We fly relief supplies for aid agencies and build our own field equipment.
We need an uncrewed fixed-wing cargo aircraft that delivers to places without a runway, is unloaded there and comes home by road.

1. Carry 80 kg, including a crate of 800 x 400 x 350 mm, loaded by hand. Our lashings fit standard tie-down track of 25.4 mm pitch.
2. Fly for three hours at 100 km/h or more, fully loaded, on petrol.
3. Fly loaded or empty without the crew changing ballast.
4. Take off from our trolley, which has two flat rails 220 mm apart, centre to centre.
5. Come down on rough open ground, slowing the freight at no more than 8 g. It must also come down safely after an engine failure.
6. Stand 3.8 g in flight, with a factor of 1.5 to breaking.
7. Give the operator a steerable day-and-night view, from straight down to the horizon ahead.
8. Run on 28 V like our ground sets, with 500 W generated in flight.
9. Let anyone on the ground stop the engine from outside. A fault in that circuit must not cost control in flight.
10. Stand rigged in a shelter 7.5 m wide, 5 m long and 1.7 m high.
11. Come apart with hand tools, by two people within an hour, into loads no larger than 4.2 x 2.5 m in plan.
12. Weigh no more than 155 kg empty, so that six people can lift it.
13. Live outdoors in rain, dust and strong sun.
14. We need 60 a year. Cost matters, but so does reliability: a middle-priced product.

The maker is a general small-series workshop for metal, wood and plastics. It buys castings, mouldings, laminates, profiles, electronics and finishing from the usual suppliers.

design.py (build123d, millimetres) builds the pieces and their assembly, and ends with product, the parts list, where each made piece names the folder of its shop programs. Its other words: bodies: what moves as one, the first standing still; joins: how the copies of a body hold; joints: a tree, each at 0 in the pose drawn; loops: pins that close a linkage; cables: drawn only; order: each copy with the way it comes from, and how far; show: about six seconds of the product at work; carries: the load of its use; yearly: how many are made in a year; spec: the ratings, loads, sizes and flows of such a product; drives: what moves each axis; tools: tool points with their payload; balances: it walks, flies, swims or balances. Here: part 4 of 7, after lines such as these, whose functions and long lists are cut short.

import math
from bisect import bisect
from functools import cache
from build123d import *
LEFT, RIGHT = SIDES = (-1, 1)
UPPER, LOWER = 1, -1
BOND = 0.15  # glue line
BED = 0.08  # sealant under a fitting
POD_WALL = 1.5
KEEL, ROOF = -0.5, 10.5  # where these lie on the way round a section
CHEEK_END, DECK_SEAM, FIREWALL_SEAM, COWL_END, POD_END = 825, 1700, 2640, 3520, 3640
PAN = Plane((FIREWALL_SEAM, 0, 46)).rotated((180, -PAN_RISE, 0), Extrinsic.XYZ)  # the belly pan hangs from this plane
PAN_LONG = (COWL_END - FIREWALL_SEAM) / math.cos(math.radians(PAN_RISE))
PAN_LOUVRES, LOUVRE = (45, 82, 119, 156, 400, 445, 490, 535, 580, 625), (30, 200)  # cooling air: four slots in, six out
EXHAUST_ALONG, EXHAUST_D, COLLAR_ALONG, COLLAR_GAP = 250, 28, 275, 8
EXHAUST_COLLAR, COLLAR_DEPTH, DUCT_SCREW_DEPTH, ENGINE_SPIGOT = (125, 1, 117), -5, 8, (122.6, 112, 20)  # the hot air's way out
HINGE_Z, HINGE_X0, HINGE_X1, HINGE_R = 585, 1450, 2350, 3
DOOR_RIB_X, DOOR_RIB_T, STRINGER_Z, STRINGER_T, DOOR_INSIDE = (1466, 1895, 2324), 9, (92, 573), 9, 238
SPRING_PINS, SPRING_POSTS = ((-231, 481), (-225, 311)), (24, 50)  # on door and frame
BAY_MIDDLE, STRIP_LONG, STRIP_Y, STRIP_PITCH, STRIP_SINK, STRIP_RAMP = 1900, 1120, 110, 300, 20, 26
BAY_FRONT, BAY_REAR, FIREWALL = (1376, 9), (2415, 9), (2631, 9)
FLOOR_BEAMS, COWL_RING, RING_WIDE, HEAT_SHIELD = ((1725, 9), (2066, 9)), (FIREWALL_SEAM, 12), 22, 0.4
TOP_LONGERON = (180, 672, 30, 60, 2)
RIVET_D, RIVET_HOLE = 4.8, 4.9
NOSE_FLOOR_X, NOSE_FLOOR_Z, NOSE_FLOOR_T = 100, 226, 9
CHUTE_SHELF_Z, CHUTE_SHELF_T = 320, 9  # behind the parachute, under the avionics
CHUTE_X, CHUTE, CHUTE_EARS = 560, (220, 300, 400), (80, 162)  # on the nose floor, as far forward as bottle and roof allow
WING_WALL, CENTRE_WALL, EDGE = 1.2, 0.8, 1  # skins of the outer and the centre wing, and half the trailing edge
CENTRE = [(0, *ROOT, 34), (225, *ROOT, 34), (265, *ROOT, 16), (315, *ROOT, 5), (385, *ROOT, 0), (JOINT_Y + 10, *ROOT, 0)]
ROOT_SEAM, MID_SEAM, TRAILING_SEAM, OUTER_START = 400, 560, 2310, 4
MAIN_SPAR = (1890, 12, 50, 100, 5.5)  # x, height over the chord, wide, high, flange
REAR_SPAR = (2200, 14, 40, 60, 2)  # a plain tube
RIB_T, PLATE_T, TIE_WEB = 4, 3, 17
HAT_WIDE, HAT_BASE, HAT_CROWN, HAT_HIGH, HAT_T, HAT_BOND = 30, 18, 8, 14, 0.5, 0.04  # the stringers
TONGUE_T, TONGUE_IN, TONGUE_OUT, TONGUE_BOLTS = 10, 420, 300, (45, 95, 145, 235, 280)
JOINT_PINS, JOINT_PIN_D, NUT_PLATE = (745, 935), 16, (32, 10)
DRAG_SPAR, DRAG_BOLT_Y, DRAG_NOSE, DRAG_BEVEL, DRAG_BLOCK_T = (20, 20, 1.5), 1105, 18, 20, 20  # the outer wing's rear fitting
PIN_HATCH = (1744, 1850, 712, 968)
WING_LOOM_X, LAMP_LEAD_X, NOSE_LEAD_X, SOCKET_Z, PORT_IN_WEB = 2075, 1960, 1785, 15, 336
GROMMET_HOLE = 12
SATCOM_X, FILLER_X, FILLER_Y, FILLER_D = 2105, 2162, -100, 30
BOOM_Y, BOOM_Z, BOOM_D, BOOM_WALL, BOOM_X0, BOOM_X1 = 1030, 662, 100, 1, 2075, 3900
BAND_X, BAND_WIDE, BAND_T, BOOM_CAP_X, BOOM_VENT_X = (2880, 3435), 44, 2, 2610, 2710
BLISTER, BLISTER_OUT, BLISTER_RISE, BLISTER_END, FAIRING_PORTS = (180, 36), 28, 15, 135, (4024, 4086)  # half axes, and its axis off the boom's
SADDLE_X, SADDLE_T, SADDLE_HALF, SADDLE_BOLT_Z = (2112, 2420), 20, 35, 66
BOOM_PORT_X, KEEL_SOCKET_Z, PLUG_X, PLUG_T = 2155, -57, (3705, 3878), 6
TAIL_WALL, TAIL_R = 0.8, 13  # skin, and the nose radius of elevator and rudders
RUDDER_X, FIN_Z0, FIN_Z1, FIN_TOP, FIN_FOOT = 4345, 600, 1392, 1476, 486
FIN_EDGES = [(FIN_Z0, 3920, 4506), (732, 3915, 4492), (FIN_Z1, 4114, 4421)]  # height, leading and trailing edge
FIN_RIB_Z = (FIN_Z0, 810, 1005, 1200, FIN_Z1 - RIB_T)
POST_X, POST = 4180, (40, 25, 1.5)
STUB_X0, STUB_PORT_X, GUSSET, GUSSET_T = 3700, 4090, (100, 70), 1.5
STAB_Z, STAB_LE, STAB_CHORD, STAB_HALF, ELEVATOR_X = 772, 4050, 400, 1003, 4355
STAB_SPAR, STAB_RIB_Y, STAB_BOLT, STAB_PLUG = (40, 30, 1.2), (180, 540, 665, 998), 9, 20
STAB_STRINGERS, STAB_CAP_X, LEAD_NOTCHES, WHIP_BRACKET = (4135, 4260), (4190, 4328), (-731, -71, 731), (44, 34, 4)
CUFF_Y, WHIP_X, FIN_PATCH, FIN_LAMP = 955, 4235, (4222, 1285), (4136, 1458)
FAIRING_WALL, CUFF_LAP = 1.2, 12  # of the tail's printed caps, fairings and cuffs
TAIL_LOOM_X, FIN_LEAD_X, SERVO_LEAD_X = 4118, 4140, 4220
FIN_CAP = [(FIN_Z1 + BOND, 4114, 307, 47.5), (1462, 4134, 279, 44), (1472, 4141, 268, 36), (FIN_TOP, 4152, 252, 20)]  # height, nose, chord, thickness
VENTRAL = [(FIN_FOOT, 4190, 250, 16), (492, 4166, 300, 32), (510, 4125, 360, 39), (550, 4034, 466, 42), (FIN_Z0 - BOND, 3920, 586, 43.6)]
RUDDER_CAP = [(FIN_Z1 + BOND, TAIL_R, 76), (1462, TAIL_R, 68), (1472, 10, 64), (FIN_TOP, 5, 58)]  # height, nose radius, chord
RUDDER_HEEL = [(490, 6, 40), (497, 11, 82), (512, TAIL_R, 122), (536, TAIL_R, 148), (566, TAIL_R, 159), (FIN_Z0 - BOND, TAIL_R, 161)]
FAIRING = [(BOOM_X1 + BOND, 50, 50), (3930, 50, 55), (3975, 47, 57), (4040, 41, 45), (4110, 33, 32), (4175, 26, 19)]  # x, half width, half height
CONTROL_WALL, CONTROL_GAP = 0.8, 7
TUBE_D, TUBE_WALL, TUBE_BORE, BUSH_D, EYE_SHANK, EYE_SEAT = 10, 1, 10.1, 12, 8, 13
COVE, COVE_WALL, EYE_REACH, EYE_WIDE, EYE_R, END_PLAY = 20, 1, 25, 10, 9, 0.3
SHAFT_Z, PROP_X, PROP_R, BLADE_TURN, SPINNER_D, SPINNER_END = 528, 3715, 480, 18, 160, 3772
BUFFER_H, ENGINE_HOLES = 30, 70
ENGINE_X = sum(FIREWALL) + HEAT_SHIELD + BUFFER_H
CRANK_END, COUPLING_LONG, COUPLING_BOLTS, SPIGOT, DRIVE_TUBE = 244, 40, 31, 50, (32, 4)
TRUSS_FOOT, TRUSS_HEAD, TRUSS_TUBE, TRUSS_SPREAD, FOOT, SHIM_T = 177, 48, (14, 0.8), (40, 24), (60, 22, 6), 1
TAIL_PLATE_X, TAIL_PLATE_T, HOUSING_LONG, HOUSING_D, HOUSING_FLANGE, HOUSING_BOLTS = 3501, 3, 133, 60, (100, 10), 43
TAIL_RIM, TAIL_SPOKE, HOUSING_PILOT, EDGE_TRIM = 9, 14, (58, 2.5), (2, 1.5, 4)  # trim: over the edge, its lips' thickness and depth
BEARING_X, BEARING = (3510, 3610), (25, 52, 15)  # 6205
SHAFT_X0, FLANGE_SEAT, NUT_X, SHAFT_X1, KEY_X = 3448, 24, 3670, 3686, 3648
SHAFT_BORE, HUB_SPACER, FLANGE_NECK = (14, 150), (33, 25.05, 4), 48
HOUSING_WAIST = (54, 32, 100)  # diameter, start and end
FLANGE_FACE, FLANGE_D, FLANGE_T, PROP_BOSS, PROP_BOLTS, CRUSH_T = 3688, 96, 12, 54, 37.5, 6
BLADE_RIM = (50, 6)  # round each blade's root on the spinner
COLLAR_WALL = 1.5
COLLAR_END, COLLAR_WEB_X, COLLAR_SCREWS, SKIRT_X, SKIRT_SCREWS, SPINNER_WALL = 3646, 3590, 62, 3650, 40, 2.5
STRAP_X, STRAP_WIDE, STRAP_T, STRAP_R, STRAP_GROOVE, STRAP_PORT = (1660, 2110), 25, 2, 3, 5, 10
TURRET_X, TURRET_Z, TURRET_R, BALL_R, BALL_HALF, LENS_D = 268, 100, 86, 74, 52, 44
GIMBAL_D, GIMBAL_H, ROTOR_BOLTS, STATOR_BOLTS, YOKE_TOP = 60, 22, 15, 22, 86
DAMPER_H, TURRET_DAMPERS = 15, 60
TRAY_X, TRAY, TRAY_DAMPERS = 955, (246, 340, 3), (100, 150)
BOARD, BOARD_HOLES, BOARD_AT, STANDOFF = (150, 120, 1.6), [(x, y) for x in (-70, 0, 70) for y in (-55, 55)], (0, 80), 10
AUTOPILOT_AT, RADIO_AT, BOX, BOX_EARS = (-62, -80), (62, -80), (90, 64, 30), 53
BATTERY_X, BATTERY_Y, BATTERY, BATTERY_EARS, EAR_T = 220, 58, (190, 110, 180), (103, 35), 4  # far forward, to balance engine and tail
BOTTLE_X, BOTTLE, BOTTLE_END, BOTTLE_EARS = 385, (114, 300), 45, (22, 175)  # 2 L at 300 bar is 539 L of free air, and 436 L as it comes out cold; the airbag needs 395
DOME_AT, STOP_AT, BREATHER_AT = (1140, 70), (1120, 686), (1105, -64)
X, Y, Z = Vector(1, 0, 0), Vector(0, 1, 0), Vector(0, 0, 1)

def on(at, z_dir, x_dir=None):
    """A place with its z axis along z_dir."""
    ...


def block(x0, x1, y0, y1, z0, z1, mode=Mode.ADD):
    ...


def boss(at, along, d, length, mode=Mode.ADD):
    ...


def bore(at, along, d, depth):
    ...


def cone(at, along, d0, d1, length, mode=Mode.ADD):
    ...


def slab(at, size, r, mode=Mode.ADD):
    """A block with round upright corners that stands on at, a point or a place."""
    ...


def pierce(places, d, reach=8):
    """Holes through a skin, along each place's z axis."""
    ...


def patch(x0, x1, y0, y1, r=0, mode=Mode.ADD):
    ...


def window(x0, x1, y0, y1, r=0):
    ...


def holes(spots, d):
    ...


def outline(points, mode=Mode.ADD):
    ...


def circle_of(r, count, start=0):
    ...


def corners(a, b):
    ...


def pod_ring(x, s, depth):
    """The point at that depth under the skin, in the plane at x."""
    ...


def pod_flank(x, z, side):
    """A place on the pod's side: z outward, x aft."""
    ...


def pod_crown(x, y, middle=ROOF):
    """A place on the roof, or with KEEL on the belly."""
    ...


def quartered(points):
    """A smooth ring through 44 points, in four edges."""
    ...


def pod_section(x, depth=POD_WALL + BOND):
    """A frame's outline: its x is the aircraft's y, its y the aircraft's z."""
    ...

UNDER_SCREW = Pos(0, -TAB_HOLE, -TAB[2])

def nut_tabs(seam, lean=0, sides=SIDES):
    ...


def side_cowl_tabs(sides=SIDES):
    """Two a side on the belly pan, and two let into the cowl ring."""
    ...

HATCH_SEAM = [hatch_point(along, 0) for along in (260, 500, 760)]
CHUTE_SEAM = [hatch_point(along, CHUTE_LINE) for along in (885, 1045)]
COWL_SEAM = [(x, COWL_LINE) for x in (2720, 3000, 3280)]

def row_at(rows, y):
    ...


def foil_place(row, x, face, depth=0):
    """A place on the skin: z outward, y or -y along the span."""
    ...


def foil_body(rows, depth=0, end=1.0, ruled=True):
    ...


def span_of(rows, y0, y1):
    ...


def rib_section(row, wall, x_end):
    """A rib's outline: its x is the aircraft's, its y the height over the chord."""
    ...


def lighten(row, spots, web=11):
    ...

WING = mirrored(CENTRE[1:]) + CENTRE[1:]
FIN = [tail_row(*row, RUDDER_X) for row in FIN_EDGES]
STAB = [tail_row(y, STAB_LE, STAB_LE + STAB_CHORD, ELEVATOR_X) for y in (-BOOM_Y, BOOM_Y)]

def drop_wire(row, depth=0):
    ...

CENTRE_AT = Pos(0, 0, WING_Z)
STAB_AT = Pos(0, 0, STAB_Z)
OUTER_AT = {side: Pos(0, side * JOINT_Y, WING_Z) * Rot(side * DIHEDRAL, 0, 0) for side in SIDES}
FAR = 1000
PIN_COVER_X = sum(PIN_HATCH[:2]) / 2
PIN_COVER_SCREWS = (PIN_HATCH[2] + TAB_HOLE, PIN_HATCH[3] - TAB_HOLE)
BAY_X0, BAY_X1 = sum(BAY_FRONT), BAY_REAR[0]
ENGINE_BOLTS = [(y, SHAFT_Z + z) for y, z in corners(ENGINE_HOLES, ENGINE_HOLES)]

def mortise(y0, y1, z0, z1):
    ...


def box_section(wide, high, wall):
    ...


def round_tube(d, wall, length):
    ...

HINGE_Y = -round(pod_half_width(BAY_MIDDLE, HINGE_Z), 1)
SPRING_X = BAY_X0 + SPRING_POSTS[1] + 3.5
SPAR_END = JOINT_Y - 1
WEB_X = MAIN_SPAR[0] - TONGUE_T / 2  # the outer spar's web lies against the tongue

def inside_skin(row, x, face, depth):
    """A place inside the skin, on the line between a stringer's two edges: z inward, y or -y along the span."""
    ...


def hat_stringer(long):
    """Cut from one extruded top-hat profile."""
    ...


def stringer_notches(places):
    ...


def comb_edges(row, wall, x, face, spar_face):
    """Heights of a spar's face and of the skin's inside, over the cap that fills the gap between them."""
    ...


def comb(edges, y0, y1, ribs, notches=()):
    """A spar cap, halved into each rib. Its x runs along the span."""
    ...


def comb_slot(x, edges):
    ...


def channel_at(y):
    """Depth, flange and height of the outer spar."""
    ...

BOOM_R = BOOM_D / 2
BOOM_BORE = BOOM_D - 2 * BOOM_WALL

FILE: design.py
def make_boom_nose():
    with BuildPart() as nose:
        with BuildSketch():
            Ellipse(70, BOOM_R)
            window(0, 100, -100, 100)
            patch(-4, 14, 0, BOOM_BORE / 2 - 0.2)
            Ellipse(68, BOOM_R - 2.7, mode=Mode.SUBTRACT)
            window(0, 100, 0, BOOM_R - 2.7)
            window(-100, 100, -100, 0)
        revolve(axis=Axis.X)
    return nose.part


def boom_sleeve():
    boss((-BAND_WIDE / 2, 0, 0), X, BOOM_D + 2 * BAND_T, BAND_WIDE)
    chamfer(edges().filter_by(GeomType.CIRCLE), 0.5)


def boom_pad(long, wide, high):
    slab((0, 0, BOOM_R - 8), (long, wide, high + 8), wide / 2 - 6)


def make_boom_band():
    with BuildPart() as band:
        boom_sleeve()
        boom_pad(96, 40, 6)
        bore((-100, 0, 0), X, BOOM_D + 0.4, 200)
    return band.part


def make_boom_collar():
    with BuildPart() as collar:
        boom_sleeve()
        bore((-100, 0, 0), X, BOOM_D + 0.4, 200)
    return collar.part


def make_boom_cap():
    with BuildPart() as cap:
        boom_pad(90, 44, 4)
        bore((-100, 0, 0), X, BOOM_D + 0.2, 200)
    return cap.part


def make_boom_vent():  # a closed blister
    with BuildPart() as vent:
        slab((0, 0, BOOM_R - 2), (34, 16, 4), 7.5)
        fillet(vent.faces().sort_by(Axis.Z)[-1].edges(), 1)
        bore((-100, 0, 0), X, BOOM_D + 0.2, 200)
    return vent.part


def make_boom_blister():
    """Behind the right boom's first band, inboard."""
    with BuildPart() as blister:
        with BuildSketch():
            Ellipse(*BLISTER)
            patch(0, BLISTER_END, 0, FAR, mode=Mode.INTERSECT)
        revolve(axis=Axis.X)
        bore((-1, 0, -BLISTER_OUT), X, BOOM_D + 0.2, BLISTER[0] + 2)
    return blister.part


def make_boom_plug():
    with BuildPart() as plug:
        with BuildSketch():
            Circle(BOOM_BORE / 2 - BOND)
            mortise(-POST[1] / 2, POST[1] / 2, -POST[0] / 2, POST[0] / 2)
            holes([(side * 30.5, 0) for side in SIDES], 24)
            holes([(0, side * 34) for side in SIDES], 16)
        extrude(amount=PLUG_T)
    return plug.part


# ======================================================================== fins, in the frame of FIN_AT

STAB_BOLTS = [POST_X + way * STAB_BOLT for way in SIDES]
STUB_X1 = POST_X - POST[0] / 2


def make_fin_post():
    with BuildPart() as post:
        with BuildSketch(Plane.XZ.offset(-FIN_Z1)):
            box_section(*POST)
        extrude(amount=FIN_Z1 - FIN_Z0)
        for x in STAB_BOLTS:
            bore((x - POST_X, STAB_Z, 0), Z, 10.5, 20)
            bore((x - POST_X, STAB_Z, 0), -Z, 6.2, 20)
    return post.part


def make_fin_stub():
    with BuildPart() as stub:
        with BuildSketch(Plane.YZ.offset(STUB_X0)):
            box_section(*POST)
        extrude(amount=STUB_X1 - STUB_X0)
        bore((STUB_PORT_X, 0, 0), Y, 16, 30)
    return stub.part


def make_fin_gusset():
    """Bonded to each side of post and stub, it carries the fin's moment past the weld."""
    (reach, rise), half = GUSSET, POST[0] / 2
    with BuildPart() as gusset:
        with BuildSketch():
            outline([(half, -half - 25), (half, half + rise), (-half, half + rise), (-half - reach, half), (-half - reach, -half), (-half, -half - 25)])
        extrude(amount=GUSSET_T)
    return gusset.part


def tail_rib(row, hinge, spar):
    add(rib_section(row, TAIL_WALL, hinge - EYE_REACH + 5))
    mortise(POST_X - spar[0] / 2, POST_X + spar[0] / 2, -spar[1] / 2, spar[1] / 2)
    mortise(hinge - EYE_REACH - COVE, hinge - EYE_REACH, -COVE / 2, COVE / 2)


def make_fin_rib(number):
    z = FIN_RIB_Z[number - 1]
    row = row_at(FIN, z + RIB_T * (number > 1))
    with BuildPart() as rib:
        with BuildSketch():
            tail_rib(row, RUDDER_X, POST)
            lighten(row, [x for x in (4020, 4080, FIN_LEAD_X, 4250) if x > row[1] + 20], 8)
        extrude(amount=RIB_T)
    return rib.part


# Each skin of the stabiliser is bonded to two stringers, to the spar and, 18 from its rear edge, to the cove; the servos' bays have a rib on each side
STAB_STRINGER_AT = [[inside_skin((0, *STAB[0][1:]), x, face, TAIL_WALL) for face in (UPPER, LOWER)] for x in STAB_STRINGERS]
STAB_CAPS = [(x, comb_edges(STAB[0], TAIL_WALL, x, UPPER, high / 2)) for x, high in zip(STAB_CAP_X, (STAB_SPAR[1], COVE))]
STAB_RIBS_END = STAB_RIB_Y[-1] + RIB_T / 2


def make_stab_stringer():
    return hat_stringer(2 * STAB_RIBS_END)


def make_middle_stringer():
    return hat_stringer(2 * STAB_RIB_Y[1] + RIB_T)


def make_end_stringer():
    return hat_stringer(STAB_RIB_Y[3] - STAB_RIB_Y[2] + RIB_T)


def stab_cap(edges, notches=()):
    return comb(edges, -STAB_HALF, STAB_HALF, [side * y for side in SIDES for y in STAB_RIB_Y], notches)

def make_stab_spar_cap():
    return stab_cap(STAB_CAPS[0][1], LEAD_NOTCHES)


def make_stab_cove_cap():
    return stab_cap(STAB_CAPS[1][1])


WHIP_IN_STAB = foil_place((0, *STAB[0][1:]), WHIP_X, UPPER)


def make_whip_bracket():
    """Bonded to the back of the spar and to the skin, it takes the whip's stud, so that the skin isn't bent."""
    (long, wide, thick), back = WHIP_BRACKET, POST_X + STAB_SPAR[0] / 2 + BOND / 2
    pad, foot = Plane(WHIP_IN_STAB).offset(-TAIL_WALL - thick), 1 - STAB_SPAR[1] / 2
    with BuildPart() as bracket:
        block(back, back + long, -wide / 2, wide / 2, foot, 30)
        split(bisect_by=pad)
        block(back, back + thick, -wide / 2, wide / 2, foot, 30)
        for y in (-wide / 2, wide / 2 - 3):
            with BuildSketch(Plane.XZ.offset(-y - 3)):
                outline([(back, foot), (back + thick, foot), (back + long, 14), (back + long, 30), (back, 30)])
            extrude(amount=3)
        add(foil_body(span_of(STAB, -wide, wide), TAIL_WALL + HAT_BOND, 0.8), mode=Mode.INTERSECT)
        pierce([WHIP_IN_STAB], 8.5)
    return bracket.part


def make_stab_rib():
    with BuildPart() as rib:
        with BuildSketch():
            tail_rib(STAB[0], ELEVATOR_X, STAB_SPAR)
            stringer_notches(sum(STAB_STRINGER_AT, []))
            for x, edges in STAB_CAPS:
                for face in (UPPER, LOWER):
                    comb_slot(x, [face * edge for edge in edges])
            holes([(TAIL_LOOM_X, 0), (SERVO_LEAD_X, 0)], 16)
        extrude(amount=RIB_T)
    return rib.part


STAB_END = BOOM_Y - POST[1] / 2


def make_stab_spar():
    with BuildPart() as spar:
        with BuildSketch(Plane.XZ):
            box_section(*STAB_SPAR)
        extrude(amount=STAB_END, both=True)
    return spar.part


STAB_PLUG_SECTION = [size - 2 * STAB_SPAR[2] - 2 * BOND for size in STAB_SPAR[:2]]


def make_stab_plug():
    with BuildPart() as plug:
        with BuildSketch():
            RectangleRounded(*STAB_PLUG_SECTION, 1)
            holes([(x - POST_X, 0) for x in STAB_BOLTS], 6)
        extrude(amount=STAB_PLUG)
    return plug.part


def fin_room(z0, z1, clear=0.45):
    return foil_body(span_of(FIN, z0, z1), -clear, 0.95)


def make_boom_fairing():
    """Runs from the boom's end into both sides of the fin."""

    def body(inset, rows):
        return Solid.make_loft([Wire(Edge.make_ellipse(high - inset, wide - inset, Plane((x, BOOM_Z, 0), Y, X))) for x, wide, high in rows])

    with BuildPart() as fairing:
        add(body(0, FAIRING))
        boss((BOOM_X1 - 12, BOOM_Z, 0), X, BOOM_BORE - 0.4, 16)
        add(body(FAIRING_WALL, [(BOOM_X1 - 13, BOOM_R - 2, BOOM_R - 4), *FAIRING[1:-1]]), mode=Mode.SUBTRACT)
        add(fin_room(FIN_Z0 - 20, FIN_EDGES[1][0] - 2), mode=Mode.SUBTRACT)
        block(4085, 4300, 0, FAR, -23.4, 23.4, Mode.SUBTRACT)
        pierce([Pos(x, BOOM_Z, 0) for x in FAIRING_PORTS], 6, BOOM_R)  # ports for the adhesive
    return fairing.part


def fin_rows(rows):
    return [(*row, 0, 0) for row in rows]


def fin_end(rows, room, joint, way):
    """A hollow cap on one end of the fin, with a spigot into the post and a cove for the rudder."""
    add(foil_body(fin_rows(rows)))
    block(3960, RUDDER_X - CONTROL_GAP, 0, 2000, -50, 50, Mode.INTERSECT)
    bore((RUDDER_X, 0, 0), Y, 2 * TAIL_R + 3, 2000)
    add(foil_body(fin_rows(room), FAIRING_WALL, 0.95) & Solid.make_box(RUDDER_X - 18 - 3964, 2000, 100, Plane((3964, 0, -50))), mode=Mode.SUBTRACT)
    for inset, start, end, mode in ((POST[2] + BOND, 2, 14, Mode.ADD), (5, 6, 15, Mode.SUBTRACT)):
        along, across_fin = POST[0] / 2 - inset, POST[1] / 2 - inset
        block(POST_X - along, POST_X + along, joint + way * start, joint - way * end, -across_fin, across_fin, mode)


FIN_LAMP_AT = on((*FIN_LAMP, 0), (-1, 0.6, 0), Z) * Pos(0, 0, 5)


def make_fin_cap():
    with BuildPart() as cap:
        fin_end(FIN_CAP, [row_at(FIN_CAP, FIN_CAP[0][0] + FAIRING_WALL), FIN_CAP[1], *((z - FAIRING_WALL, *row) for z, *row in FIN_CAP[2:])], FIN_Z1, UPPER)
        with Locations(FIN_LAMP_AT):
            Cylinder(8.5, 12, align=(Align.CENTER, Align.CENTER, Align.MAX))
        pierce([FIN_LAMP_AT], 10.2, 16)
        bore((FIN_LEAD_X, FIN_Z1, 0), Y, 12, 4)
        slab(on((4240, FIN_TOP - 2, 0), Y, X), (40, 14, 9), 6)
    return cap.part


def make_ventral_cap():
    with BuildPart() as cap:
        keel = [(z + 2, *row) for z, *row in (row_at(VENTRAL, FIN_FOOT + 1), VENTRAL[1])]
        middle = [(z, nose + 3, chord - 3, thick) for z, nose, chord, thick in VENTRAL[2:-1]]
        fin_end(VENTRAL, [*keel, *middle, (VENTRAL[-1][0] - FAIRING_WALL, 3932, 574, VENTRAL[-1][3] - 0.5)], FIN_Z0, LOWER)
    return cap.part


def rudder_end(rows, joint, way):
    """Hollow, but for the seat of the torque tube."""
    inner = [(y - way * 1.5, r - FAIRING_WALL, 0.82 * chord) for y, r, chord in (rows[:-1] if way == UPPER else rows[1:])]
    room = Solid.make_loft([drop_wire(row) for row in inner], True)
    seat = Solid.make_box(28, 40, 40, Plane((-20, joint - 20, -20)))
    with BuildPart() as cap:
        add(Solid.make_loft([drop_wire(row) for row in rows], True))
        add(room - seat, mode=Mode.SUBTRACT)
        bore((0, joint, 0), Y * way, TUBE_D + 0.2, 17)
    return cap.part


def make_rudder_cap():
    return rudder_end(RUDDER_CAP, FIN_Z1, UPPER)


def make_rudder_heel():
    return rudder_end(RUDDER_HEEL, FIN_Z0, LOWER)


def make_fin_patch():
    with BuildPart() as panel:
        slab((0, 0, 0), (30, 40, 2), 4)
    return panel.part


def make_stab_cuff():
    """Fairs the stabiliser into the fin. It is a shell, bonded to the skins by the lap at its inner end and by a web over the last rib."""
    _, nose, chord, thick, *_ = STAB[0]
    rows = [(y, nose - grow, chord + 3 * grow, thick + 1.2 * grow, 0, 0) for y, grow in ((CUFF_Y, 0), (CUFF_Y + 25, 2), (CUFF_Y + 42, 8), (CUFF_Y + 52, 16), (CUFF_Y + 64, 22))]
    fin = row_at(FIN, STAB_Z)[1:]
    with BuildPart() as cuff:
        add(foil_body(rows, -4, 0.9, ruled=False))
        block(0, ELEVATOR_X - 18, 0, 2000, -100, 100, Mode.INTERSECT)
        room = foil_body(rows, FAIRING_WALL - 4, 0.88, ruled=False)
        for y0, y1 in ((CUFF_Y + CUFF_LAP, STAB_RIB_Y[-1]), (STAB_RIB_Y[-1] + FAIRING_WALL, BOOM_Y)):
            add(room & Solid.make_box(ELEVATOR_X - 20, y1 - y0, 200, Plane((0, y0, -100))), mode=Mode.SUBTRACT)
        add(foil_body([(y, nose - 0.3, chord + 0.3, *STAB[0][3:]) for y in (CUFF_Y - 5, BOOM_Y)], -0.18, 0.95), mode=Mode.SUBTRACT)  # eased at the leading edge
        add(Pos(0, BOOM_Y, 0) * Rot(90, 0, 0) * foil_body([(y, *fin) for y in (-80, 80)], -1, 0.95), mode=Mode.SUBTRACT)
    return cuff.part


# ======================================================================== engine and drive; z runs aft along the shaft

FIREWALL_FACE = sum(FIREWALL) + HEAT_SHIELD
TUBE_X0 = ENGINE_X + CRANK_END + COUPLING_LONG
TUBE_X1 = SHAFT_X0 + SPIGOT
CROSS_BOLTS, CROSS_BORE = (TUBE_X0 + SPIGOT / 2, TUBE_X1 - SPIGOT / 2), 6.05
HOUSING_X = TAIL_PLATE_X + TAIL_PLATE_T
HOUSING_SEAT = BEARING[1] - 0.02  # N7
HUB_X = BEARING_X[1] + BEARING[2]
FLANGE_X = HUB_X + HUB_SPACER[2]
CRUSH_X = FLANGE_FACE + PROP_BOSS
DUCT_FOOT = [(8, -350), (68, -350), (152, -410), (152, -452), (8, -482)]
TAILPIPE, HOT_DUCT = [Plane(PAN.location * Pos(along, 0, 0)) for along in (EXHAUST_ALONG, COLLAR_ALONG)]
DUCT_SCREWS = [on((x, y, DUCT_SCREW_DEPTH), (x, y, 0)) for x, y in circle_of(EXHAUST_COLLAR[0] / 2, 3)]  # in the frame of HOT_DUCT
DUCT_IN_ENGINE = Pos(-ENGINE_X, 0, -SHAFT_Z) * HOT_DUCT.location


def shaft_at(x):
    return on((x, 0, SHAFT_Z), X, Y)


def make_engine():
    """Flat twin with its starter-generator, reduction gear, control unit, throttle body and silencer; x runs aft from its mounting plate, which stays cool.
    A fan on the generator draws 0.33 kg/s up a duct from the pan's front louvres and feeds the air filter. It blows 0.26 through the cylinders' closed shrouds, down
    the trunk, through the silencer's jacket and overboard round the tailpipe; 0.03 is let out cold over buffers and coupling, and leaves by the rear louvres."""
    can, spigot = TAILPIPE.from_local_coords((0, 0, -120)) - Vector(ENGINE_X, 0, SHAFT_Z), Plane(DUCT_IN_ENGINE)
    with BuildPart() as engine:
        slab(on((0, 0, 0), X, Y), (2 * ENGINE_HOLES + 30, 2 * ENGINE_HOLES + 30, 8), 15)
        boss((8, 0, 0), X, 132, 44)
        boss((52, 0, 0), X, 120, 136)
        boss((188, 0, 0), X, 128, 30)
        cone((218, 0, 0), X, 110, 56, CRANK_END - 230)
        for side in SIDES:
            x = can.X + side * 10
            slab(on((x, side * 40, 0), Y * side, X), (120, 120, 164), 30)
            boss((x, side * 204, 0), Y * side, 20, 26)
        block(can.X - 35, can.X + 35, -90, 90, can.Z, -30)
        boss((can.X, -160, can.Z), Y, 122, 320)
        boss(spigot.from_local_coords((0, 0, -120)), spigot.z_dir, ENGINE_SPIGOT[0], 120 + ENGINE_SPIGOT[2])
        bore(spigot.from_local_coords((0, 0, -55)), spigot.z_dir, ENGINE_SPIGOT[1], 100)
        pierce([DUCT_IN_ENGINE * screw for screw in DUCT_SCREWS], 4)
        boss(can, TAILPIPE.z_dir, EXHAUST_D, 275)
        bore(can + TAILPIPE.z_dir * 70, TAILPIPE.z_dir, EXHAUST_D - 2, 210)
        boss((150, 0, 50), Z, 44, 50)
        boss((150, 0, 100), Z, 84, 44)
        block(20, 95, -45, 45, 55, 104)
        boss((30, 0, 120), X, 38, 90)
        with BuildSketch(Plane.XZ):
            outline(DUCT_FOOT)
        extrude(amount=LOUVRE[1] / 2, both=True)
        block(8, 68, -85, 85, DUCT_FOOT[0][1], -95)
        block(8, 68, -50, 50, -95, -40)
        block(14, 146, 5 - LOUVRE[1] / 2, LOUVRE[1] / 2 - 5, -500, -430, Mode.SUBTRACT)
        bore((60, 0, 0), X, 30.1, CRANK_END)
        pierce([on((4, y, z - SHAFT_Z), X) for y, z in ENGINE_BOLTS], 8.5, 4)
    return engine.part


def make_exhaust_collar():
    """Screwed to the engine, it carries the hot air out through the belly pan, which it doesn't touch: the bay's cool air leaves by the gap."""
    with BuildPart() as collar:
        add(round_tube(*EXHAUST_COLLAR))
        pierce([Pos(0, 0, -COLLAR_DEPTH) * screw for screw in DUCT_SCREWS], 4.5)
    return collar.part


def make_crankshaft():
    with BuildPart() as crank:
        boss((0, 0, 60.1), Z, 30, CRANK_END - 70)
        boss((0, 0, CRANK_END), -Z, 84, 11)
        boss((0, 0, CRANK_END), Z, 39.95, 3)
        pierce([Pos(x, y, CRANK_END) for x, y in circle_of(COUPLING_BOLTS, 4, 45)], 6, 12)
    return crank.part


def make_coupling():
    with BuildPart() as coupling:
        boss((0, 0, 0), Z, 84, COUPLING_LONG)
        boss((0, 0, COUPLING_LONG), Z, 24.95, SPIGOT)
        chamfer(coupling.edges().filter_by(GeomType.CIRCLE).sort_by(Axis.Z)[-1], 1)
        bore((0, 0, 0), Z, 40, 4)
        pierce([Pos(x, y, 20) for x, y in circle_of(COUPLING_BOLTS, 4, 45)], 6.4, 20)
        pierce([on((0, 0, COUPLING_LONG + SPIGOT / 2), Y)], CROSS_BORE, 20)
    return coupling.part


TUBE_SEAT_D, TUBE_SEATS = 25, [((0, 0, 0), Z), ((0, 0, TUBE_X1 - TUBE_X0), -Z)]


def make_drive_tube():
    with BuildPart() as tube:
        add(round_tube(*DRIVE_TUBE, TUBE_X1 - TUBE_X0))
        for at, way in TUBE_SEATS:
            bore(at, way, TUBE_SEAT_D, SPIGOT + 2)
        pierce([on((0, 0, x - TUBE_X0), Y) for x in CROSS_BOLTS], CROSS_BORE, 20)
    return tube.part


# The truss is braced in all four faces; its upper feet stand on the top longerons, and its lower ones on stays. With the pod's give it holds the hub with
# 285 N/mm vertically and 470 sideways, so a 6 g landing moves it 1 mm. Its modes, 39 and 48 Hz, lie between idle (25 Hz) and flight (62 to 81 Hz).
FOOT_X = FIREWALL_FACE + SHIM_T
CORNERS = [Pos(0, 0, SHAFT_Z) * Rot(90 * k, 0, 0) for k in range(4)]
LEG = Vector(FOOT_X + FOOT[2], -TRUSS_FOOT - TRUSS_SPREAD[0] / 2, TRUSS_FOOT), Vector(TAIL_PLATE_X, -TRUSS_HEAD, TRUSS_HEAD)
BRACE = LEG[0] + Y * TRUSS_SPREAD[0], Vector(TAIL_PLATE_X, TRUSS_HEAD - TRUSS_SPREAD[1], TRUSS_HEAD)  # a diagonal in each face


def strut_size(ends):
    """Length and mitre."""
    return (ends[1] - ends[0]).length, (ends[1] - ends[0]).get_angle(X)


def strut_places(ends):
    way = (ends[1] - ends[0]).normalized()
    return [corner * on(ends[0], way, X - way * way.X) for corner in CORNERS]


def strut(ends):
    (d, wall), (long, lean) = TRUSS_TUBE, strut_size(ends)
    with BuildPart() as tube:
        boss((0, 0, -10), Z, d, long + 20)
        bore((0, 0, -10), Z, d - 2 * wall, long + 20)
        split(bisect_by=Plane.XY.rotated((0, lean, 0)))
        split(bisect_by=Plane((0, 0, long)).rotated((0, lean, 0)), keep=Keep.BOTTOM)
    return tube.part


def make_truss_tube():
    return strut(LEG)


def make_truss_brace():
    return strut(BRACE)


def make_truss_foot():
    """A peelable shim under each foot lines the propeller shaft up with the engine."""
    with BuildPart() as foot:
        with BuildSketch():
            SlotOverall(*FOOT[:2])
            holes([(0, 0)], 8.5)
        extrude(amount=FOOT[2])
    return foot.part


def tail_section(depth):
    return Pos(0, -SHAFT_Z) * pod_section(HOUSING_X + EDGE_TRIM[1], POD_WALL + BOND + depth)


def make_edge_trim():
    """A rubber channel round the tail plate's rim. The cowls lie on it, and it takes up the hub's movement."""
    over, lip, deep = EDGE_TRIM
    with BuildPart() as channel:
        extrude(Pos(0, 0, -lip) * (tail_section(0) - tail_section(over + deep)), amount=TAIL_PLATE_T + 2 * lip, dir=Z)
        extrude(tail_section(over), amount=TAIL_PLATE_T, dir=Z, mode=Mode.SUBTRACT)
    return channel.part


def make_tail_plate():
    """Ties the truss to the bearing housing."""
    rim = tail_section(EDGE_TRIM[0])
    with BuildPart() as plate:
        with BuildSketch():
            add(rim)
            add(tail_section(TAIL_RIM), mode=Mode.SUBTRACT)
            RectangleRounded(2 * TRUSS_HEAD + 24, 2 * TRUSS_HEAD + 24, 12)
            with PolarLocations(0, 2, angular_range=180):
                Rectangle(400, TAIL_SPOKE)
            add(rim, mode=Mode.INTERSECT)
            holes([(0, 0)], HOUSING_PILOT[0] + 0.1)
            holes(circle_of(HOUSING_BOLTS, 4), 6.5)
            holes(circle_of(COLLAR_SCREWS, 4), 3)
        extrude(amount=TAIL_PLATE_T)
    return plate.part


def steps_of(*steps):
    """Adds a turned outline from (diameter, start, end) along z."""
    for d, z0, z1 in steps:
        boss((0, 0, z0), Z, d, z1 - z0)


def waist(d, z0, z1):
    """Turns a stretch along z down to d."""
    with BuildSketch(Plane.XZ) as cut:
        patch(d / 2, d, z0, z1)
    revolve(cut.sketch, axis=Axis.Z, mode=Mode.SUBTRACT)


def break_ends(size=0.5):
    rims = edges().filter_by(GeomType.CIRCLE).group_by(Axis.Z)
    chamfer(rims[0] + rims[-1], size)


def make_bearing_housing():
    """Its pilot centres it in the tail plate."""
    pilot, face = HOUSING_PILOT
    front, rear = BEARING_X[0] + BEARING[2] - HOUSING_X + face, BEARING_X[1] - HOUSING_X + face
    with BuildPart() as housing:
        steps_of((pilot, 0, face), (HOUSING_FLANGE[0], face, face + HOUSING_FLANGE[1]), (HOUSING_D, face, face + HOUSING_LONG))
        waist(*HOUSING_WAIST)
        bore((0, 0, 0), Z, 46, face + HOUSING_LONG)
        bore((0, 0, 0), Z, HOUSING_SEAT, front)
        bore((0, 0, rear), Z, HOUSING_SEAT, HOUSING_LONG)
        break_ends()
        pierce([Pos(x, y, face) for x, y in circle_of(HOUSING_BOLTS, 4)], 6, HOUSING_FLANGE[1])
    return housing.part


SHAFT_STEPS = [(24.95, SHAFT_X0, TUBE_X1), (32, TUBE_X1, BEARING_X[0]), (BEARING[0], BEARING_X[0], FLANGE_X - 1), (FLANGE_SEAT - 0.02, FLANGE_X - 1, NUT_X - 3),
               (17.5, NUT_X - 3, NUT_X), (20, NUT_X, SHAFT_X1)]
KEY_WIDE, KEY_HIGH, KEY_LONG, KEYSEAT, KEYWAY = 8, 7, 32, 4, 3.3  # DIN 6885
KEY_FLOOR = FLANGE_SEAT / 2 - KEYSEAT


def make_propeller_shaft():
    with BuildPart() as shaft:
        steps_of(*((d, a - SHAFT_X0, b - SHAFT_X0) for d, a, b in SHAFT_STEPS))
        break_ends(1)
        bore((0, 0, 0), Z, *SHAFT_BORE)
        pierce([on((0, 0, SPIGOT / 2), Y)], CROSS_BORE, 20)
        with BuildSketch(Plane((KEY_FLOOR, 0, KEY_X - SHAFT_X0), Z, X)):
            SlotOverall(KEY_LONG, KEY_WIDE)
        extrude(amount=10, mode=Mode.SUBTRACT)
    return shaft.part


def make_key():
    with BuildPart() as key:
        with BuildSketch():
            SlotOverall(KEY_LONG, KEY_WIDE)
        extrude(amount=KEY_HIGH)
        chamfer(key.faces().sort_by(Axis.Z)[0].edges() + key.faces().sort_by(Axis.Z)[-1].edges(), 0.3)
    return key.part


def make_bearing_spacer():
    return round_tube(32, 3.45, BEARING_X[1] - BEARING_X[0] - BEARING[2])


def make_hub_spacer():
    """Clamps the rear bearing's inner ring, so that the keyed hub can be thick to its end."""
    return ring(HUB_SPACER[1], HUB_SPACER[0], HUB_SPACER[2])


def make_propeller_flange():
    """Its neck runs inside the bearing housing, and leaves 8 over the keyway's corners."""
    face, nut, neck = FLANGE_FACE - FLANGE_X, NUT_X - FLANGE_X, HOUSING_X + HOUSING_LONG + 3 - FLANGE_X
    with BuildPart() as flange:
        steps_of((FLANGE_NECK, 0, neck), (54, neck, face - FLANGE_T), (FLANGE_D, face - FLANGE_T, face), (49.95, face, face + 4))
        bore((0, 0, 0), Z, FLANGE_SEAT, nut)
        bore((0, 0, nut), Z, 42, 40)
        break_ends()
        block(0, FLANGE_SEAT / 2 + KEYWAY, -KEY_WIDE / 2, KEY_WIDE / 2, 0, nut, Mode.SUBTRACT)
        pierce([Pos(x, y, face - FLANGE_T / 2) for x, y in circle_of(PROP_BOLTS, 6)], 8, FLANGE_T / 2)
        pierce([Pos(x, y, face - FLANGE_T / 2) for x, y in circle_of(SKIRT_SCREWS, 3, 30)], 4, FLANGE_T / 2)
    return flange.part


def make_crush_plate():
    with BuildPart() as plate:
        with BuildSketch():
            Circle(FLANGE_D / 2)
            holes(circle_of(PROP_BOLTS, 6), 8.5)
            holes([(0, 0)], 6)
        extrude(amount=CRUSH_T)
    return plate.part


BLADE = [(45, 34, 34), (92, 34, 32), (140, 56, 19), (200, 74, 13), (270, 81, 10), (350, 74, 8), (420, 58, 6), (462, 42, 4), (PROP_R, 20, 2)]  # radius, chord, thickness
PROP_PITCH, BLADE_NOTCH = 508, 38


def make_propeller():
    def section(r, chord, thick):
        twist = math.degrees(math.atan(PROP_PITCH / (math.tau * max(r, 120))))
        return Wire(Edge.make_ellipse(chord / 2, thick / 2 - 0.01, Plane((r, 0, 0), Y, X).rotated((twist, 0, 0))))

    with BuildPart() as propeller:
        Cylinder(55, PROP_BOSS)
        blade = Solid.make_loft([section(*row) for row in BLADE])
        with PolarLocations(0, 4):
            add(blade)
        pierce([Pos()], 30, PROP_BOSS)
        bore((0, 0, -PROP_BOSS / 2), Z, 50, 5)
        pierce([Pos(x, y, 0) for x, y in circle_of(PROP_BOLTS, 6)], 8.3, PROP_BOSS)
    return propeller.part


def blade_rims(way):
    """The half of each rim that lies ahead of the propeller's plane, or behind it."""
    with BuildPart() as rims:
        with Locations(*(on((0, 0, 0), axis) for axis in (X, Y))):
            Cylinder(BLADE_RIM[0] / 2, SPINNER_D + 2 * BLADE_RIM[1])
        fillet(rims.edges().filter_by(GeomType.CIRCLE), 2.5)
        block(-FAR, FAR, -FAR, FAR, way * BOND, way * BLADE_RIM[0], Mode.INTERSECT)
    return rims.part


def blade_notches():
    pierce([on((0, 0, 0), way) for way in (X, Y)], BLADE_NOTCH, SPINNER_D)


def make_spinner_skirt():
    """About the propeller's plane, like the cap."""
    front, web = SKIRT_X - PROP_X, FLANGE_FACE - FLANGE_T - PROP_X
    with BuildPart() as skirt:
        steps_of((SPINNER_D, front, -BOND), (SPINNER_D + 4, front, front + 8))
        add(blade_rims(-1))
        bore((0, 0, front), Z, SPINNER_D - 2 * SPINNER_WALL, web - 3 - front)
        bore((0, 0, web), Z, SPINNER_D - 2 * SPINNER_WALL, 100)
        pierce([Pos()], 54.4, 100)
        pierce([Pos(x, y, web) for x, y in circle_of(SKIRT_SCREWS, 3, 30)], 4.4)
        blade_notches()
    return skirt.part


def spinner_body(inset):
    with BuildPart() as body:
        steps_of((SPINNER_D - 2 * inset, -inset, SPINNER_END - PROP_X - inset))
        fillet(body.faces().sort_by(Axis.Z)[-1].edges(), 26 - inset)
    return body.part


def make_spinner_cap():
    seat = CRUSH_X + CRUSH_T - PROP_X
    with BuildPart() as cap:
        add(spinner_body(0))
        steps_of((SPINNER_D + 4, 22, 28))
        add(blade_rims(1))
        add(spinner_body(SPINNER_WALL), mode=Mode.SUBTRACT)
        steps_of((SPINNER_D - 2 * SPINNER_WALL - 0.5, -6, 1), (SPINNER_D - 2, 0, 4))
        bore((0, 0, -6), Z, SPINNER_D - 9, 10)
        steps_of((22, seat, SPINNER_END - PROP_X - 1))
        pierce([Pos()], 6.5, 100)
        bore((0, 0, seat + 4.4), Z, 13, 100)
        blade_notches()
    return cap.part


def collar_body(depth, x0, x1):
    """The pod's end, which turns round toward the spinner."""
    rings = []
    for x in (x0 + (x1 - x0) * k / 7 for k in range(8)):
        share = min(max((x - 3572) / (COLLAR_END - 3572), 0), 1)
        points = [pod_ring(x, KEEL + k / 2, depth) - Vector(x, 0, SHAFT_Z) for k in range(44)]
        points = [Vector(x, 0, SHAFT_Z) + p * (1 + share * share * (3 - 2 * share) * ((SPINNER_D / 2 + 2 - depth) / p.length - 1)) for p in points]
        rings.append(quartered(points))
    return Solid.make_loft(rings)


def make_tail_collar():
    posts = [(y, SHAFT_Z + z) for y, z in circle_of(COLLAR_SCREWS, 4)]
    with BuildPart() as collar:
        add(collar_body(0, COWL_END, COLLAR_END))
        room = collar_body(COLLAR_WALL, COWL_END - 1, COLLAR_END + 1)
        add(room - Solid.make_box(COLLAR_WALL, 400, 400, Plane((COLLAR_WEB_X, -200, SHAFT_Z - 200))), mode=Mode.SUBTRACT)
        add(PAN * Solid.make_box(400, 400, 400, Plane((PAN_LONG + 0.5 - 400, -200, -0.5))), mode=Mode.SUBTRACT)
        bore((COWL_END, 0, SHAFT_Z), X, HOUSING_D + 6, 200)
        for y, z in posts:
            boss((HOUSING_X, y, z), X, 13, COLLAR_WEB_X + 1 - HOUSING_X)
            bore((HOUSING_X, y, z), X, 3.4, 10)
            bore((HOUSING_X + 6, y, z), X, 8.5, COLLAR_WEB_X - HOUSING_X)
    return collar.part


# ======================================================================== turret, about the crossing of its axes; it looks along -x

TURRET_AT = Pos(TURRET_X, 0, TURRET_Z)
CHEEK_Y, CHEEK_T, TURRET_WALL = BALL_HALF + 1, 4, 2.5
TILT_ROTOR_Y, TILT_SEAT = CHEEK_Y - GIMBAL_H, 16.05  # reamed for the 688 bearing, which is bonded in
BALL_SCREWS, CAMERA_SCREWS, CAMERA = [(44 * math.cos(a := math.radians(t)), 44 * math.sin(a)) for t in (0, 105, 255)], (-20, 20), (60, 44, 44)


def turret_body(inset, top):
    with BuildPart() as body:
        with BuildSketch(Plane.XZ):
            Circle(TURRET_R - inset)
            patch(0, TURRET_R - inset, 0, top)
            patch(0, 200, -200, top, mode=Mode.INTERSECT)
        revolve(axis=Axis.Z)
    return body.part


def make_turret_yoke():
    with BuildPart() as yoke:
        add(turret_body(0, YOKE_TOP))
        walls = [Solid.make_box(400, CHEEK_T, 400, Plane((-200, y, -200))) for y in (CHEEK_Y, -CHEEK_Y - CHEEK_T)]
        add(turret_body(TURRET_WALL, YOKE_TOP - 6) - walls, mode=Mode.SUBTRACT)
        block(-100, 100, -CHEEK_Y, CHEEK_Y, -100, 0, Mode.SUBTRACT)
        block(-100, 0, -CHEEK_Y, CHEEK_Y, -1, 44, Mode.SUBTRACT)
        boss((0, -CHEEK_Y - 1, 0), -Y, 16, 30.5)
        bore((0, -CHEEK_Y, 0), -Y, 8 + BOND, 50)
        for x, z in circle_of(STATOR_BOLTS, 4, 45):
            bore((x, CHEEK_Y, z), Y, 3.4, 50)
            bore((x, CHEEK_Y + CHEEK_T, z), Y, 7, 50)
        pierce([on((0, side * CHEEK_Y, 60), Y) for side in SIDES] + [on((0, CHEEK_Y, 0), Y), Pos(0, 0, YOKE_TOP)], 12, 7)
        pierce([Pos(x, y, YOKE_TOP) for x, y in circle_of(ROTOR_BOLTS, 4, 45)], 3.4)
    return yoke.part


def ball_half(side):
    Sphere(BALL_R, rotation=(90, 0, 0))
    block(-100, 100, 0, side * BALL_HALF, -100, 100, Mode.INTERSECT)
    room = Rot(90, 0, 0) * Solid.make_sphere(BALL_R - TURRET_WALL)
    add(room & Solid.make_box(200, 2 * (BALL_HALF - 3), 200, Plane((-100, 3 - BALL_HALF, -100))), mode=Mode.SUBTRACT)
    for x, z in BALL_SCREWS:
        boss((x, 0, z), Y * side, 9, BALL_HALF - 1)
    bore((0, 0, 0), -X, LENS_D + 0.6, 100)


def make_ball_motor_half():
    with BuildPart() as half:
        ball_half(RIGHT)
        boss((0, TILT_ROTOR_Y - 3, 0), Y, GIMBAL_D + 8, BALL_HALF - TILT_ROTOR_Y + 2)
        bore((0, TILT_ROTOR_Y, 0), Y, GIMBAL_D + 3, 50)
        pierce([on((0, TILT_ROTOR_Y, 0), Y)], 12)
        pierce([on((x, TILT_ROTOR_Y, z), Y) for x, z in circle_of(ROTOR_BOLTS, 4, 45)], 3.4)
        for x, z in BALL_SCREWS:
            bore((x, 0, z), Y, 2.3, 10)
    return half.part


def make_ball_camera_half():
    with BuildPart() as half:
        ball_half(LEFT)
        boss((0, 1 - BALL_HALF, 0), Y, 22, 9)
        bore((0, -BALL_HALF, 0), Y, TILT_SEAT, 20)
        for x in CAMERA_SCREWS:
            boss((x, -CAMERA[1] / 2, 0), -Y, 10, BALL_HALF - CAMERA[1] / 2 - 1)
            bore((x, 0, 0), -Y, 3.4, 60)
            bore((x, -CAMERA[1] / 2 - 4, 0), -Y, 6.2, 60)
        for x, z in BALL_SCREWS:
            bore((x, 0, z), -Y, 3.2, 60)
            bore((x, -3, z), -Y, 6, 60)
    return half.part


def make_camera():
    with BuildPart() as camera:
        Box(*CAMERA)
        boss((0, 0, 0), -X, LENS_D - 0.2, BALL_R - 1)
        cone((1 - BALL_R, 0, 0), X, LENS_D - 8, LENS_D - 18, 5, Mode.SUBTRACT)
        for x in CAMERA_SCREWS:
            bore((x, -CAMERA[1] / 2, 0), Y, 3, 6)
    return camera.part


def make_gimbal_stator():
    with BuildPart() as stator:
        steps_of((GIMBAL_D, 0, 8), (30, 8, 15))
        pierce([Pos()], 10, 20)
        pierce([Pos(x, y, 0) for x, y in circle_of(STATOR_BOLTS, 4, 45)], 3, 6)
    return stator.part


def make_gimbal_rotor():
    with BuildPart() as rotor:
        steps_of((GIMBAL_D, 8.5, GIMBAL_H))
        bore((0, 0, 0), Z, 30.06, 15.05)
        pierce([Pos()], 10, 30)
        pierce([Pos(x, y, GIMBAL_H) for x, y in circle_of(ROTOR_BOLTS, 4, 45)], 3, 6)
    return rotor.part

def make_turret_plate():
    with BuildPart() as plate:
        with BuildSketch():
            Circle(TURRET_DAMPERS + 12)
            holes(circle_of(TURRET_DAMPERS, 4, 45), 4.5)
            holes(circle_of(STATOR_BOLTS, 4, 45), 3.4)
            holes(circle_of(50, 4), 26)
            holes([(0, 0)], 14)
        extrude(amount=3)
    return plate.part


# ======================================================================== avionics and supply

NOSE_FLOOR_TOP, CHUTE_SHELF_TOP = NOSE_FLOOR_Z + NOSE_FLOOR_T, CHUTE_SHELF_Z + CHUTE_SHELF_T
TRAY_AT = Pos(TRAY_X, 0, CHUTE_SHELF_TOP + DAMPER_H)
BOARD_SCREWS = [(BOARD_AT[0] + x, BOARD_AT[1] + y) for x, y in BOARD_HOLES]
BOX_SCREWS = [(x + way * BOX_EARS, y) for x, y in (AUTOPILOT_AT, RADIO_AT) for way in SIDES]


def make_avionics_tray():
    with BuildPart() as tray:
        with BuildSketch():
            RectangleRounded(*TRAY[:2], 15)
            holes(corners(*TRAY_DAMPERS), 4.5)
            holes(BOARD_SCREWS + BOX_SCREWS, 3)
            window(-100, 100, -30, 14, 12)
            window(-80, 80, -155, -120, 12)
            for side in SIDES:
                window(side * 10, side * 60, 36, 124, 12)
                window(side * 86, side * 111, 28, 130, 12)
                window(side * 27, side * 97, -102, -58, 10)
        extrude(amount=TRAY[2])
    return tray.part


def make_power_board():
    with BuildPart() as board:
        with BuildSketch():
            Rectangle(*BOARD[:2])
            holes(BOARD_HOLES, 3.2)
        extrude(amount=BOARD[2])
    return board.part


def eared_box(size, ears, hole, r=6):
    with BuildPart() as unit:
        slab((0, 0, 0), size, r)
        fillet(unit.faces().sort_by(Axis.Z)[-1].edges(), r / 2)
        slab((0, 0, 0), (*(max(size[i] - 2 * r, 2 * max(ear[i] for ear in ears) + 16) for i in (0, 1)), EAR_T), 5)
        pierce([Pos(*ear, 0) for ear in ears], hole)
    return unit.part


def make_avionics_box():
    return eared_box(BOX, [(way * BOX_EARS, 0) for way in SIDES], 3.4)


def make_battery():
    return eared_box(BATTERY, corners(*BATTERY_EARS), 3.8)


def make_gas_bottle():
    d, long = BOTTLE
    with BuildPart() as bottle:
        boss((0, -long / 2, d / 2 + 2), Y, d, long)
        fillet(bottle.edges().filter_by(GeomType.CIRCLE), BOTTLE_END)
        boss((0, 0, d / 2 + 2), Y, 30, long / 2 + 16)
        slab((0, 0, 0), (*(2 * reach + 18 for reach in BOTTLE_EARS), EAR_T), 5)
        pierce([Pos(*ear, 0) for ear in corners(*BOTTLE_EARS)], 3.8)
    return bottle.part


def make_parachute():
    return eared_box(CHUTE, corners(*CHUTE_EARS), 3.8, 30)


# ======================================================================== standard parts

HEADS = {3: (5.5, 2.5), 4: (7, 3), 5: (8.5, 4), 6: (10, 5), 8: (13, 6), 10: (16, 8)}  # ISO 4762: across the head, and its key


def hexagon(across_flats, z0, z1, mode=Mode.ADD):
    with BuildSketch() as section:
        RegularPolygon(across_flats / 2, 6, major_radius=False, rotation=30)
    extrude(Plane.XY.offset(z0) * section.face(), amount=z1 - z0, mode=mode)


@cache
def cap_screw(d, length):
    with BuildPart() as screw:
        steps_of((d, -length, 0), (HEADS[d][0], 0, d))
        hexagon(HEADS[d][1], 0.45 * d, d, Mode.SUBTRACT)
    return screw.part


@cache
def button_screw(d, length):
    with BuildPart() as screw:
        steps_of((1.9 * d, 0, 0.55 * d))
        fillet(screw.faces().sort_by(Axis.Z)[-1].edges(), 0.45 * d)
        steps_of((d, -length, 0))
        hexagon(0.62 * d, 0.2 * d, d, Mode.SUBTRACT)
    return screw.part


@cache
def sunk_screw(d, length, head):
    with BuildPart() as screw:
        steps_of((d, -length, 0))
        cone((0, 0, 0), -Z, head, d, (head - d) / 2)
        hexagon(0.62 * d, -0.4 * d, 0, Mode.SUBTRACT)
    return screw.part


@cache
def tapping_screw(d, length):
    with BuildPart() as screw:
        steps_of((d, 0.8 * d - length, 0), (1.89 * d, 0, 0.82 * d))
        cone((0, 0, -length), Z, 0.2 * d, d, 0.8 * d)
    return screw.part


@cache
def shoulder_screw(d, length, thread, tail, head, high):
    with BuildPart() as screw:
        steps_of((thread, -tail, 0), (d - 0.02, 0, length), (head, length, length + high))
        hexagon(d / 2, length + high / 2, length + high, Mode.SUBTRACT)
    return screw.part


@cache
def fitted_bolt(d, grip, thread, across_flats):
    with BuildPart() as bolt:
        steps_of((d, -grip - thread, -grip), (d - 0.02, -grip, 0))
        hexagon(across_flats, 0, d / 2)
    return bolt.part


@cache
def blind_rivet(grip):
    """Drawn set, with its mandrel."""
    with BuildPart() as rivet:
        steps_of((10.1, 0, 0.7), (RIVET_D, -grip, 0))
        cone((0, 0, 0.7), Z, 10.1, 5, 1.3)
        cone((0, 0, -grip), -Z, 7, 5, RIVET_D)
        boss((0, 0, -grip - RIVET_D), -Z, 4.4, 0.4 * RIVET_D)
    return rivet.part


@cache
def nut(d, across_flats, high):
    with BuildPart() as part:
        hexagon(across_flats, 0, high)
        bore((0, 0, 0), Z, d, high)
    return part.part


@cache
def ring(inside, outside, high):
    return round_tube(outside, (outside - inside) / 2, high)


@cache
def pin(d, z0, z1):
    with BuildPart() as part:
        steps_of((d, z0, z1))
        break_ends(0.1 * d)
    return part.part


@cache
def buffer(d, high, thread, depth):
    with BuildPart() as part:
        steps_of((d, 0, high))
        pierce([Pos(), Pos(0, 0, high)], thread, depth)
    return part.part


def grommet(panel):
    with BuildPart() as part:
        steps_of((GROMMET_HOLE + 2, -2, 0), (GROMMET_HOLE + 2, panel, panel + 2))
        fillet(part.edges().filter_by(GeomType.CIRCLE), 0.6)
        steps_of((GROMMET_HOLE, 0, panel))
        pierce([Pos()], 8)
    return part.part


def make_firewall_grommet():
    """Pushed in from the engine's side, until its barb springs out behind the heat shield."""
    with BuildPart() as part:
        steps_of((GROMMET_HOLE + 1.2, -2, 0), (GROMMET_HOLE, 0, 1), (GROMMET_HOLE + 4, 1, 3))
        chamfer(part.faces().sort_by(Axis.Z)[0].edges(), 1)
        pierce([Pos()], 8)
    return part.part


def make_standoff():
    with BuildPart() as standoff:
        hexagon(5.5, 0, STANDOFF)
        steps_of((3, -6, 0))
        bore((0, 0, STANDOFF), -Z, 3, 6)
    return standoff.part


# ======================================================================== places; the left copy comes before the right one

HERE, FLIP = Pos(), Rot(180, 0, 0)
PIN_COVER_AT = [CENTRE_AT * Pos(0, -sum(PIN_HATCH[2:]), 0), CENTRE_AT]
PIN_SCREW_AT = [cover * foil_place(row_at(WING, y), PIN_COVER_X, LOWER) * Rot(0, 0, turn) for cover in PIN_COVER_AT for y, turn in zip(PIN_COVER_SCREWS, (180, 0))]
PIN_TABS = [(screw * Pos(0, 0, -CENTRE_WALL - BOND / 2) * UNDER_SCREW, screw * Pos(0, 0, BOND + BED)) for screw in PIN_SCREW_AT]
TAB_AT, PANEL_SCREW_AT = zip(*nut_tabs(HATCH_SEAM), *nut_tabs(COWL_SEAM), *PIN_TABS, *side_cowl_tabs(), *nut_tabs(CHUTE_SEAM))
HATCH_TABS, FLAT_TABS = 2 * len(HATCH_SEAM), len(TAB_AT) - 2 * len(CHUTE_SEAM)
DOME_ON, BREATHER_ON = [pod_crown(*at) * Pos(0, 0, BED) for at in (DOME_AT, BREATHER_AT)]
STOP_ON, MASTER_ON = [pod_flank(*STOP_AT, side) * Pos(0, 0, BED) for side in SIDES]
SATCOM_ON, WHIP_ON = CENTRE_AT * foil_place(CENTRE[0], SATCOM_X, UPPER, -BED), STAB_AT * WHIP_IN_STAB * Pos(0, 0, BED)
HINGE_AT = Pos(BAY_MIDDLE, HINGE_Y, HINGE_Z)
DOOR_PIN, FRAME_PIN = [Vector(SPRING_X, *pin_at) for pin_at in SPRING_PINS]
POST_AT = [on((DOOR_RIB_X[0], *SPRING_PINS[0]), -X), on((BAY_X0, *SPRING_PINS[1]), X)]
BEHIND_POSTS = [post * Pos(0, 0, -wall) * FLIP for post, wall in zip(POST_AT, (DOOR_RIB_T, BAY_FRONT[1]))]
STRAP_BOLTS = [(x, side * TOP_LONGERON[0]) for x in STRAP_X for side in SIDES]
BOOM_AT = {side: Pos(0, side * BOOM_Y, BOOM_Z) for side in SIDES}
BLISTER_AT = BOOM_AT[RIGHT] * Pos(BAND_X[0] + BAND_WIDE / 2 + BOND, 0, 0) * Rot(90 - BLISTER_RISE, 0, 0) * Pos(0, 0, BLISTER_OUT)
SADDLE_AT = [BOOM_AT[side] * on((x, 0, 0), X, Y) for side in SIDES for x in SADDLE_X]
JOINT_PIN_AT = [CENTRE_AT * on((MAIN_SPAR[0] + MAIN_SPAR[2] / 2, side * y, MAIN_SPAR[1]), -X, Y) for side in SIDES for y in JOINT_PINS]
TONGUE_BOLT_AT = [OUTER_AT[side] * on((WEB_X, side * y, channel_at(y)[2]), X, Y) for side in SIDES for y in TONGUE_BOLTS]
DRAG_AT = [CENTRE_AT * on((REAR_SPAR[0], side * DRAG_BOLT_Y, REAR_SPAR[1]), side * Y, -side * X) for side in SIDES]  # y up, z outboard
WING_SOCKET_AT = [CENTRE_AT * on((WING_LOOM_X, side * SPAR_END, SOCKET_Z), side * Y) for side in SIDES]
WING_PLUG_AT = [OUTER_AT[side] * on((WING_LOOM_X, side * OUTER_START, SOCKET_Z), -side * Y) for side in SIDES]
BOOM_SOCKET_AT = [CENTRE_AT * on((BOOM_PORT_X, side * (BOOM_Y - SADDLE_HALF - PLATE_T), KEEL_SOCKET_Z), -side * Y, -Z) for side in SIDES]
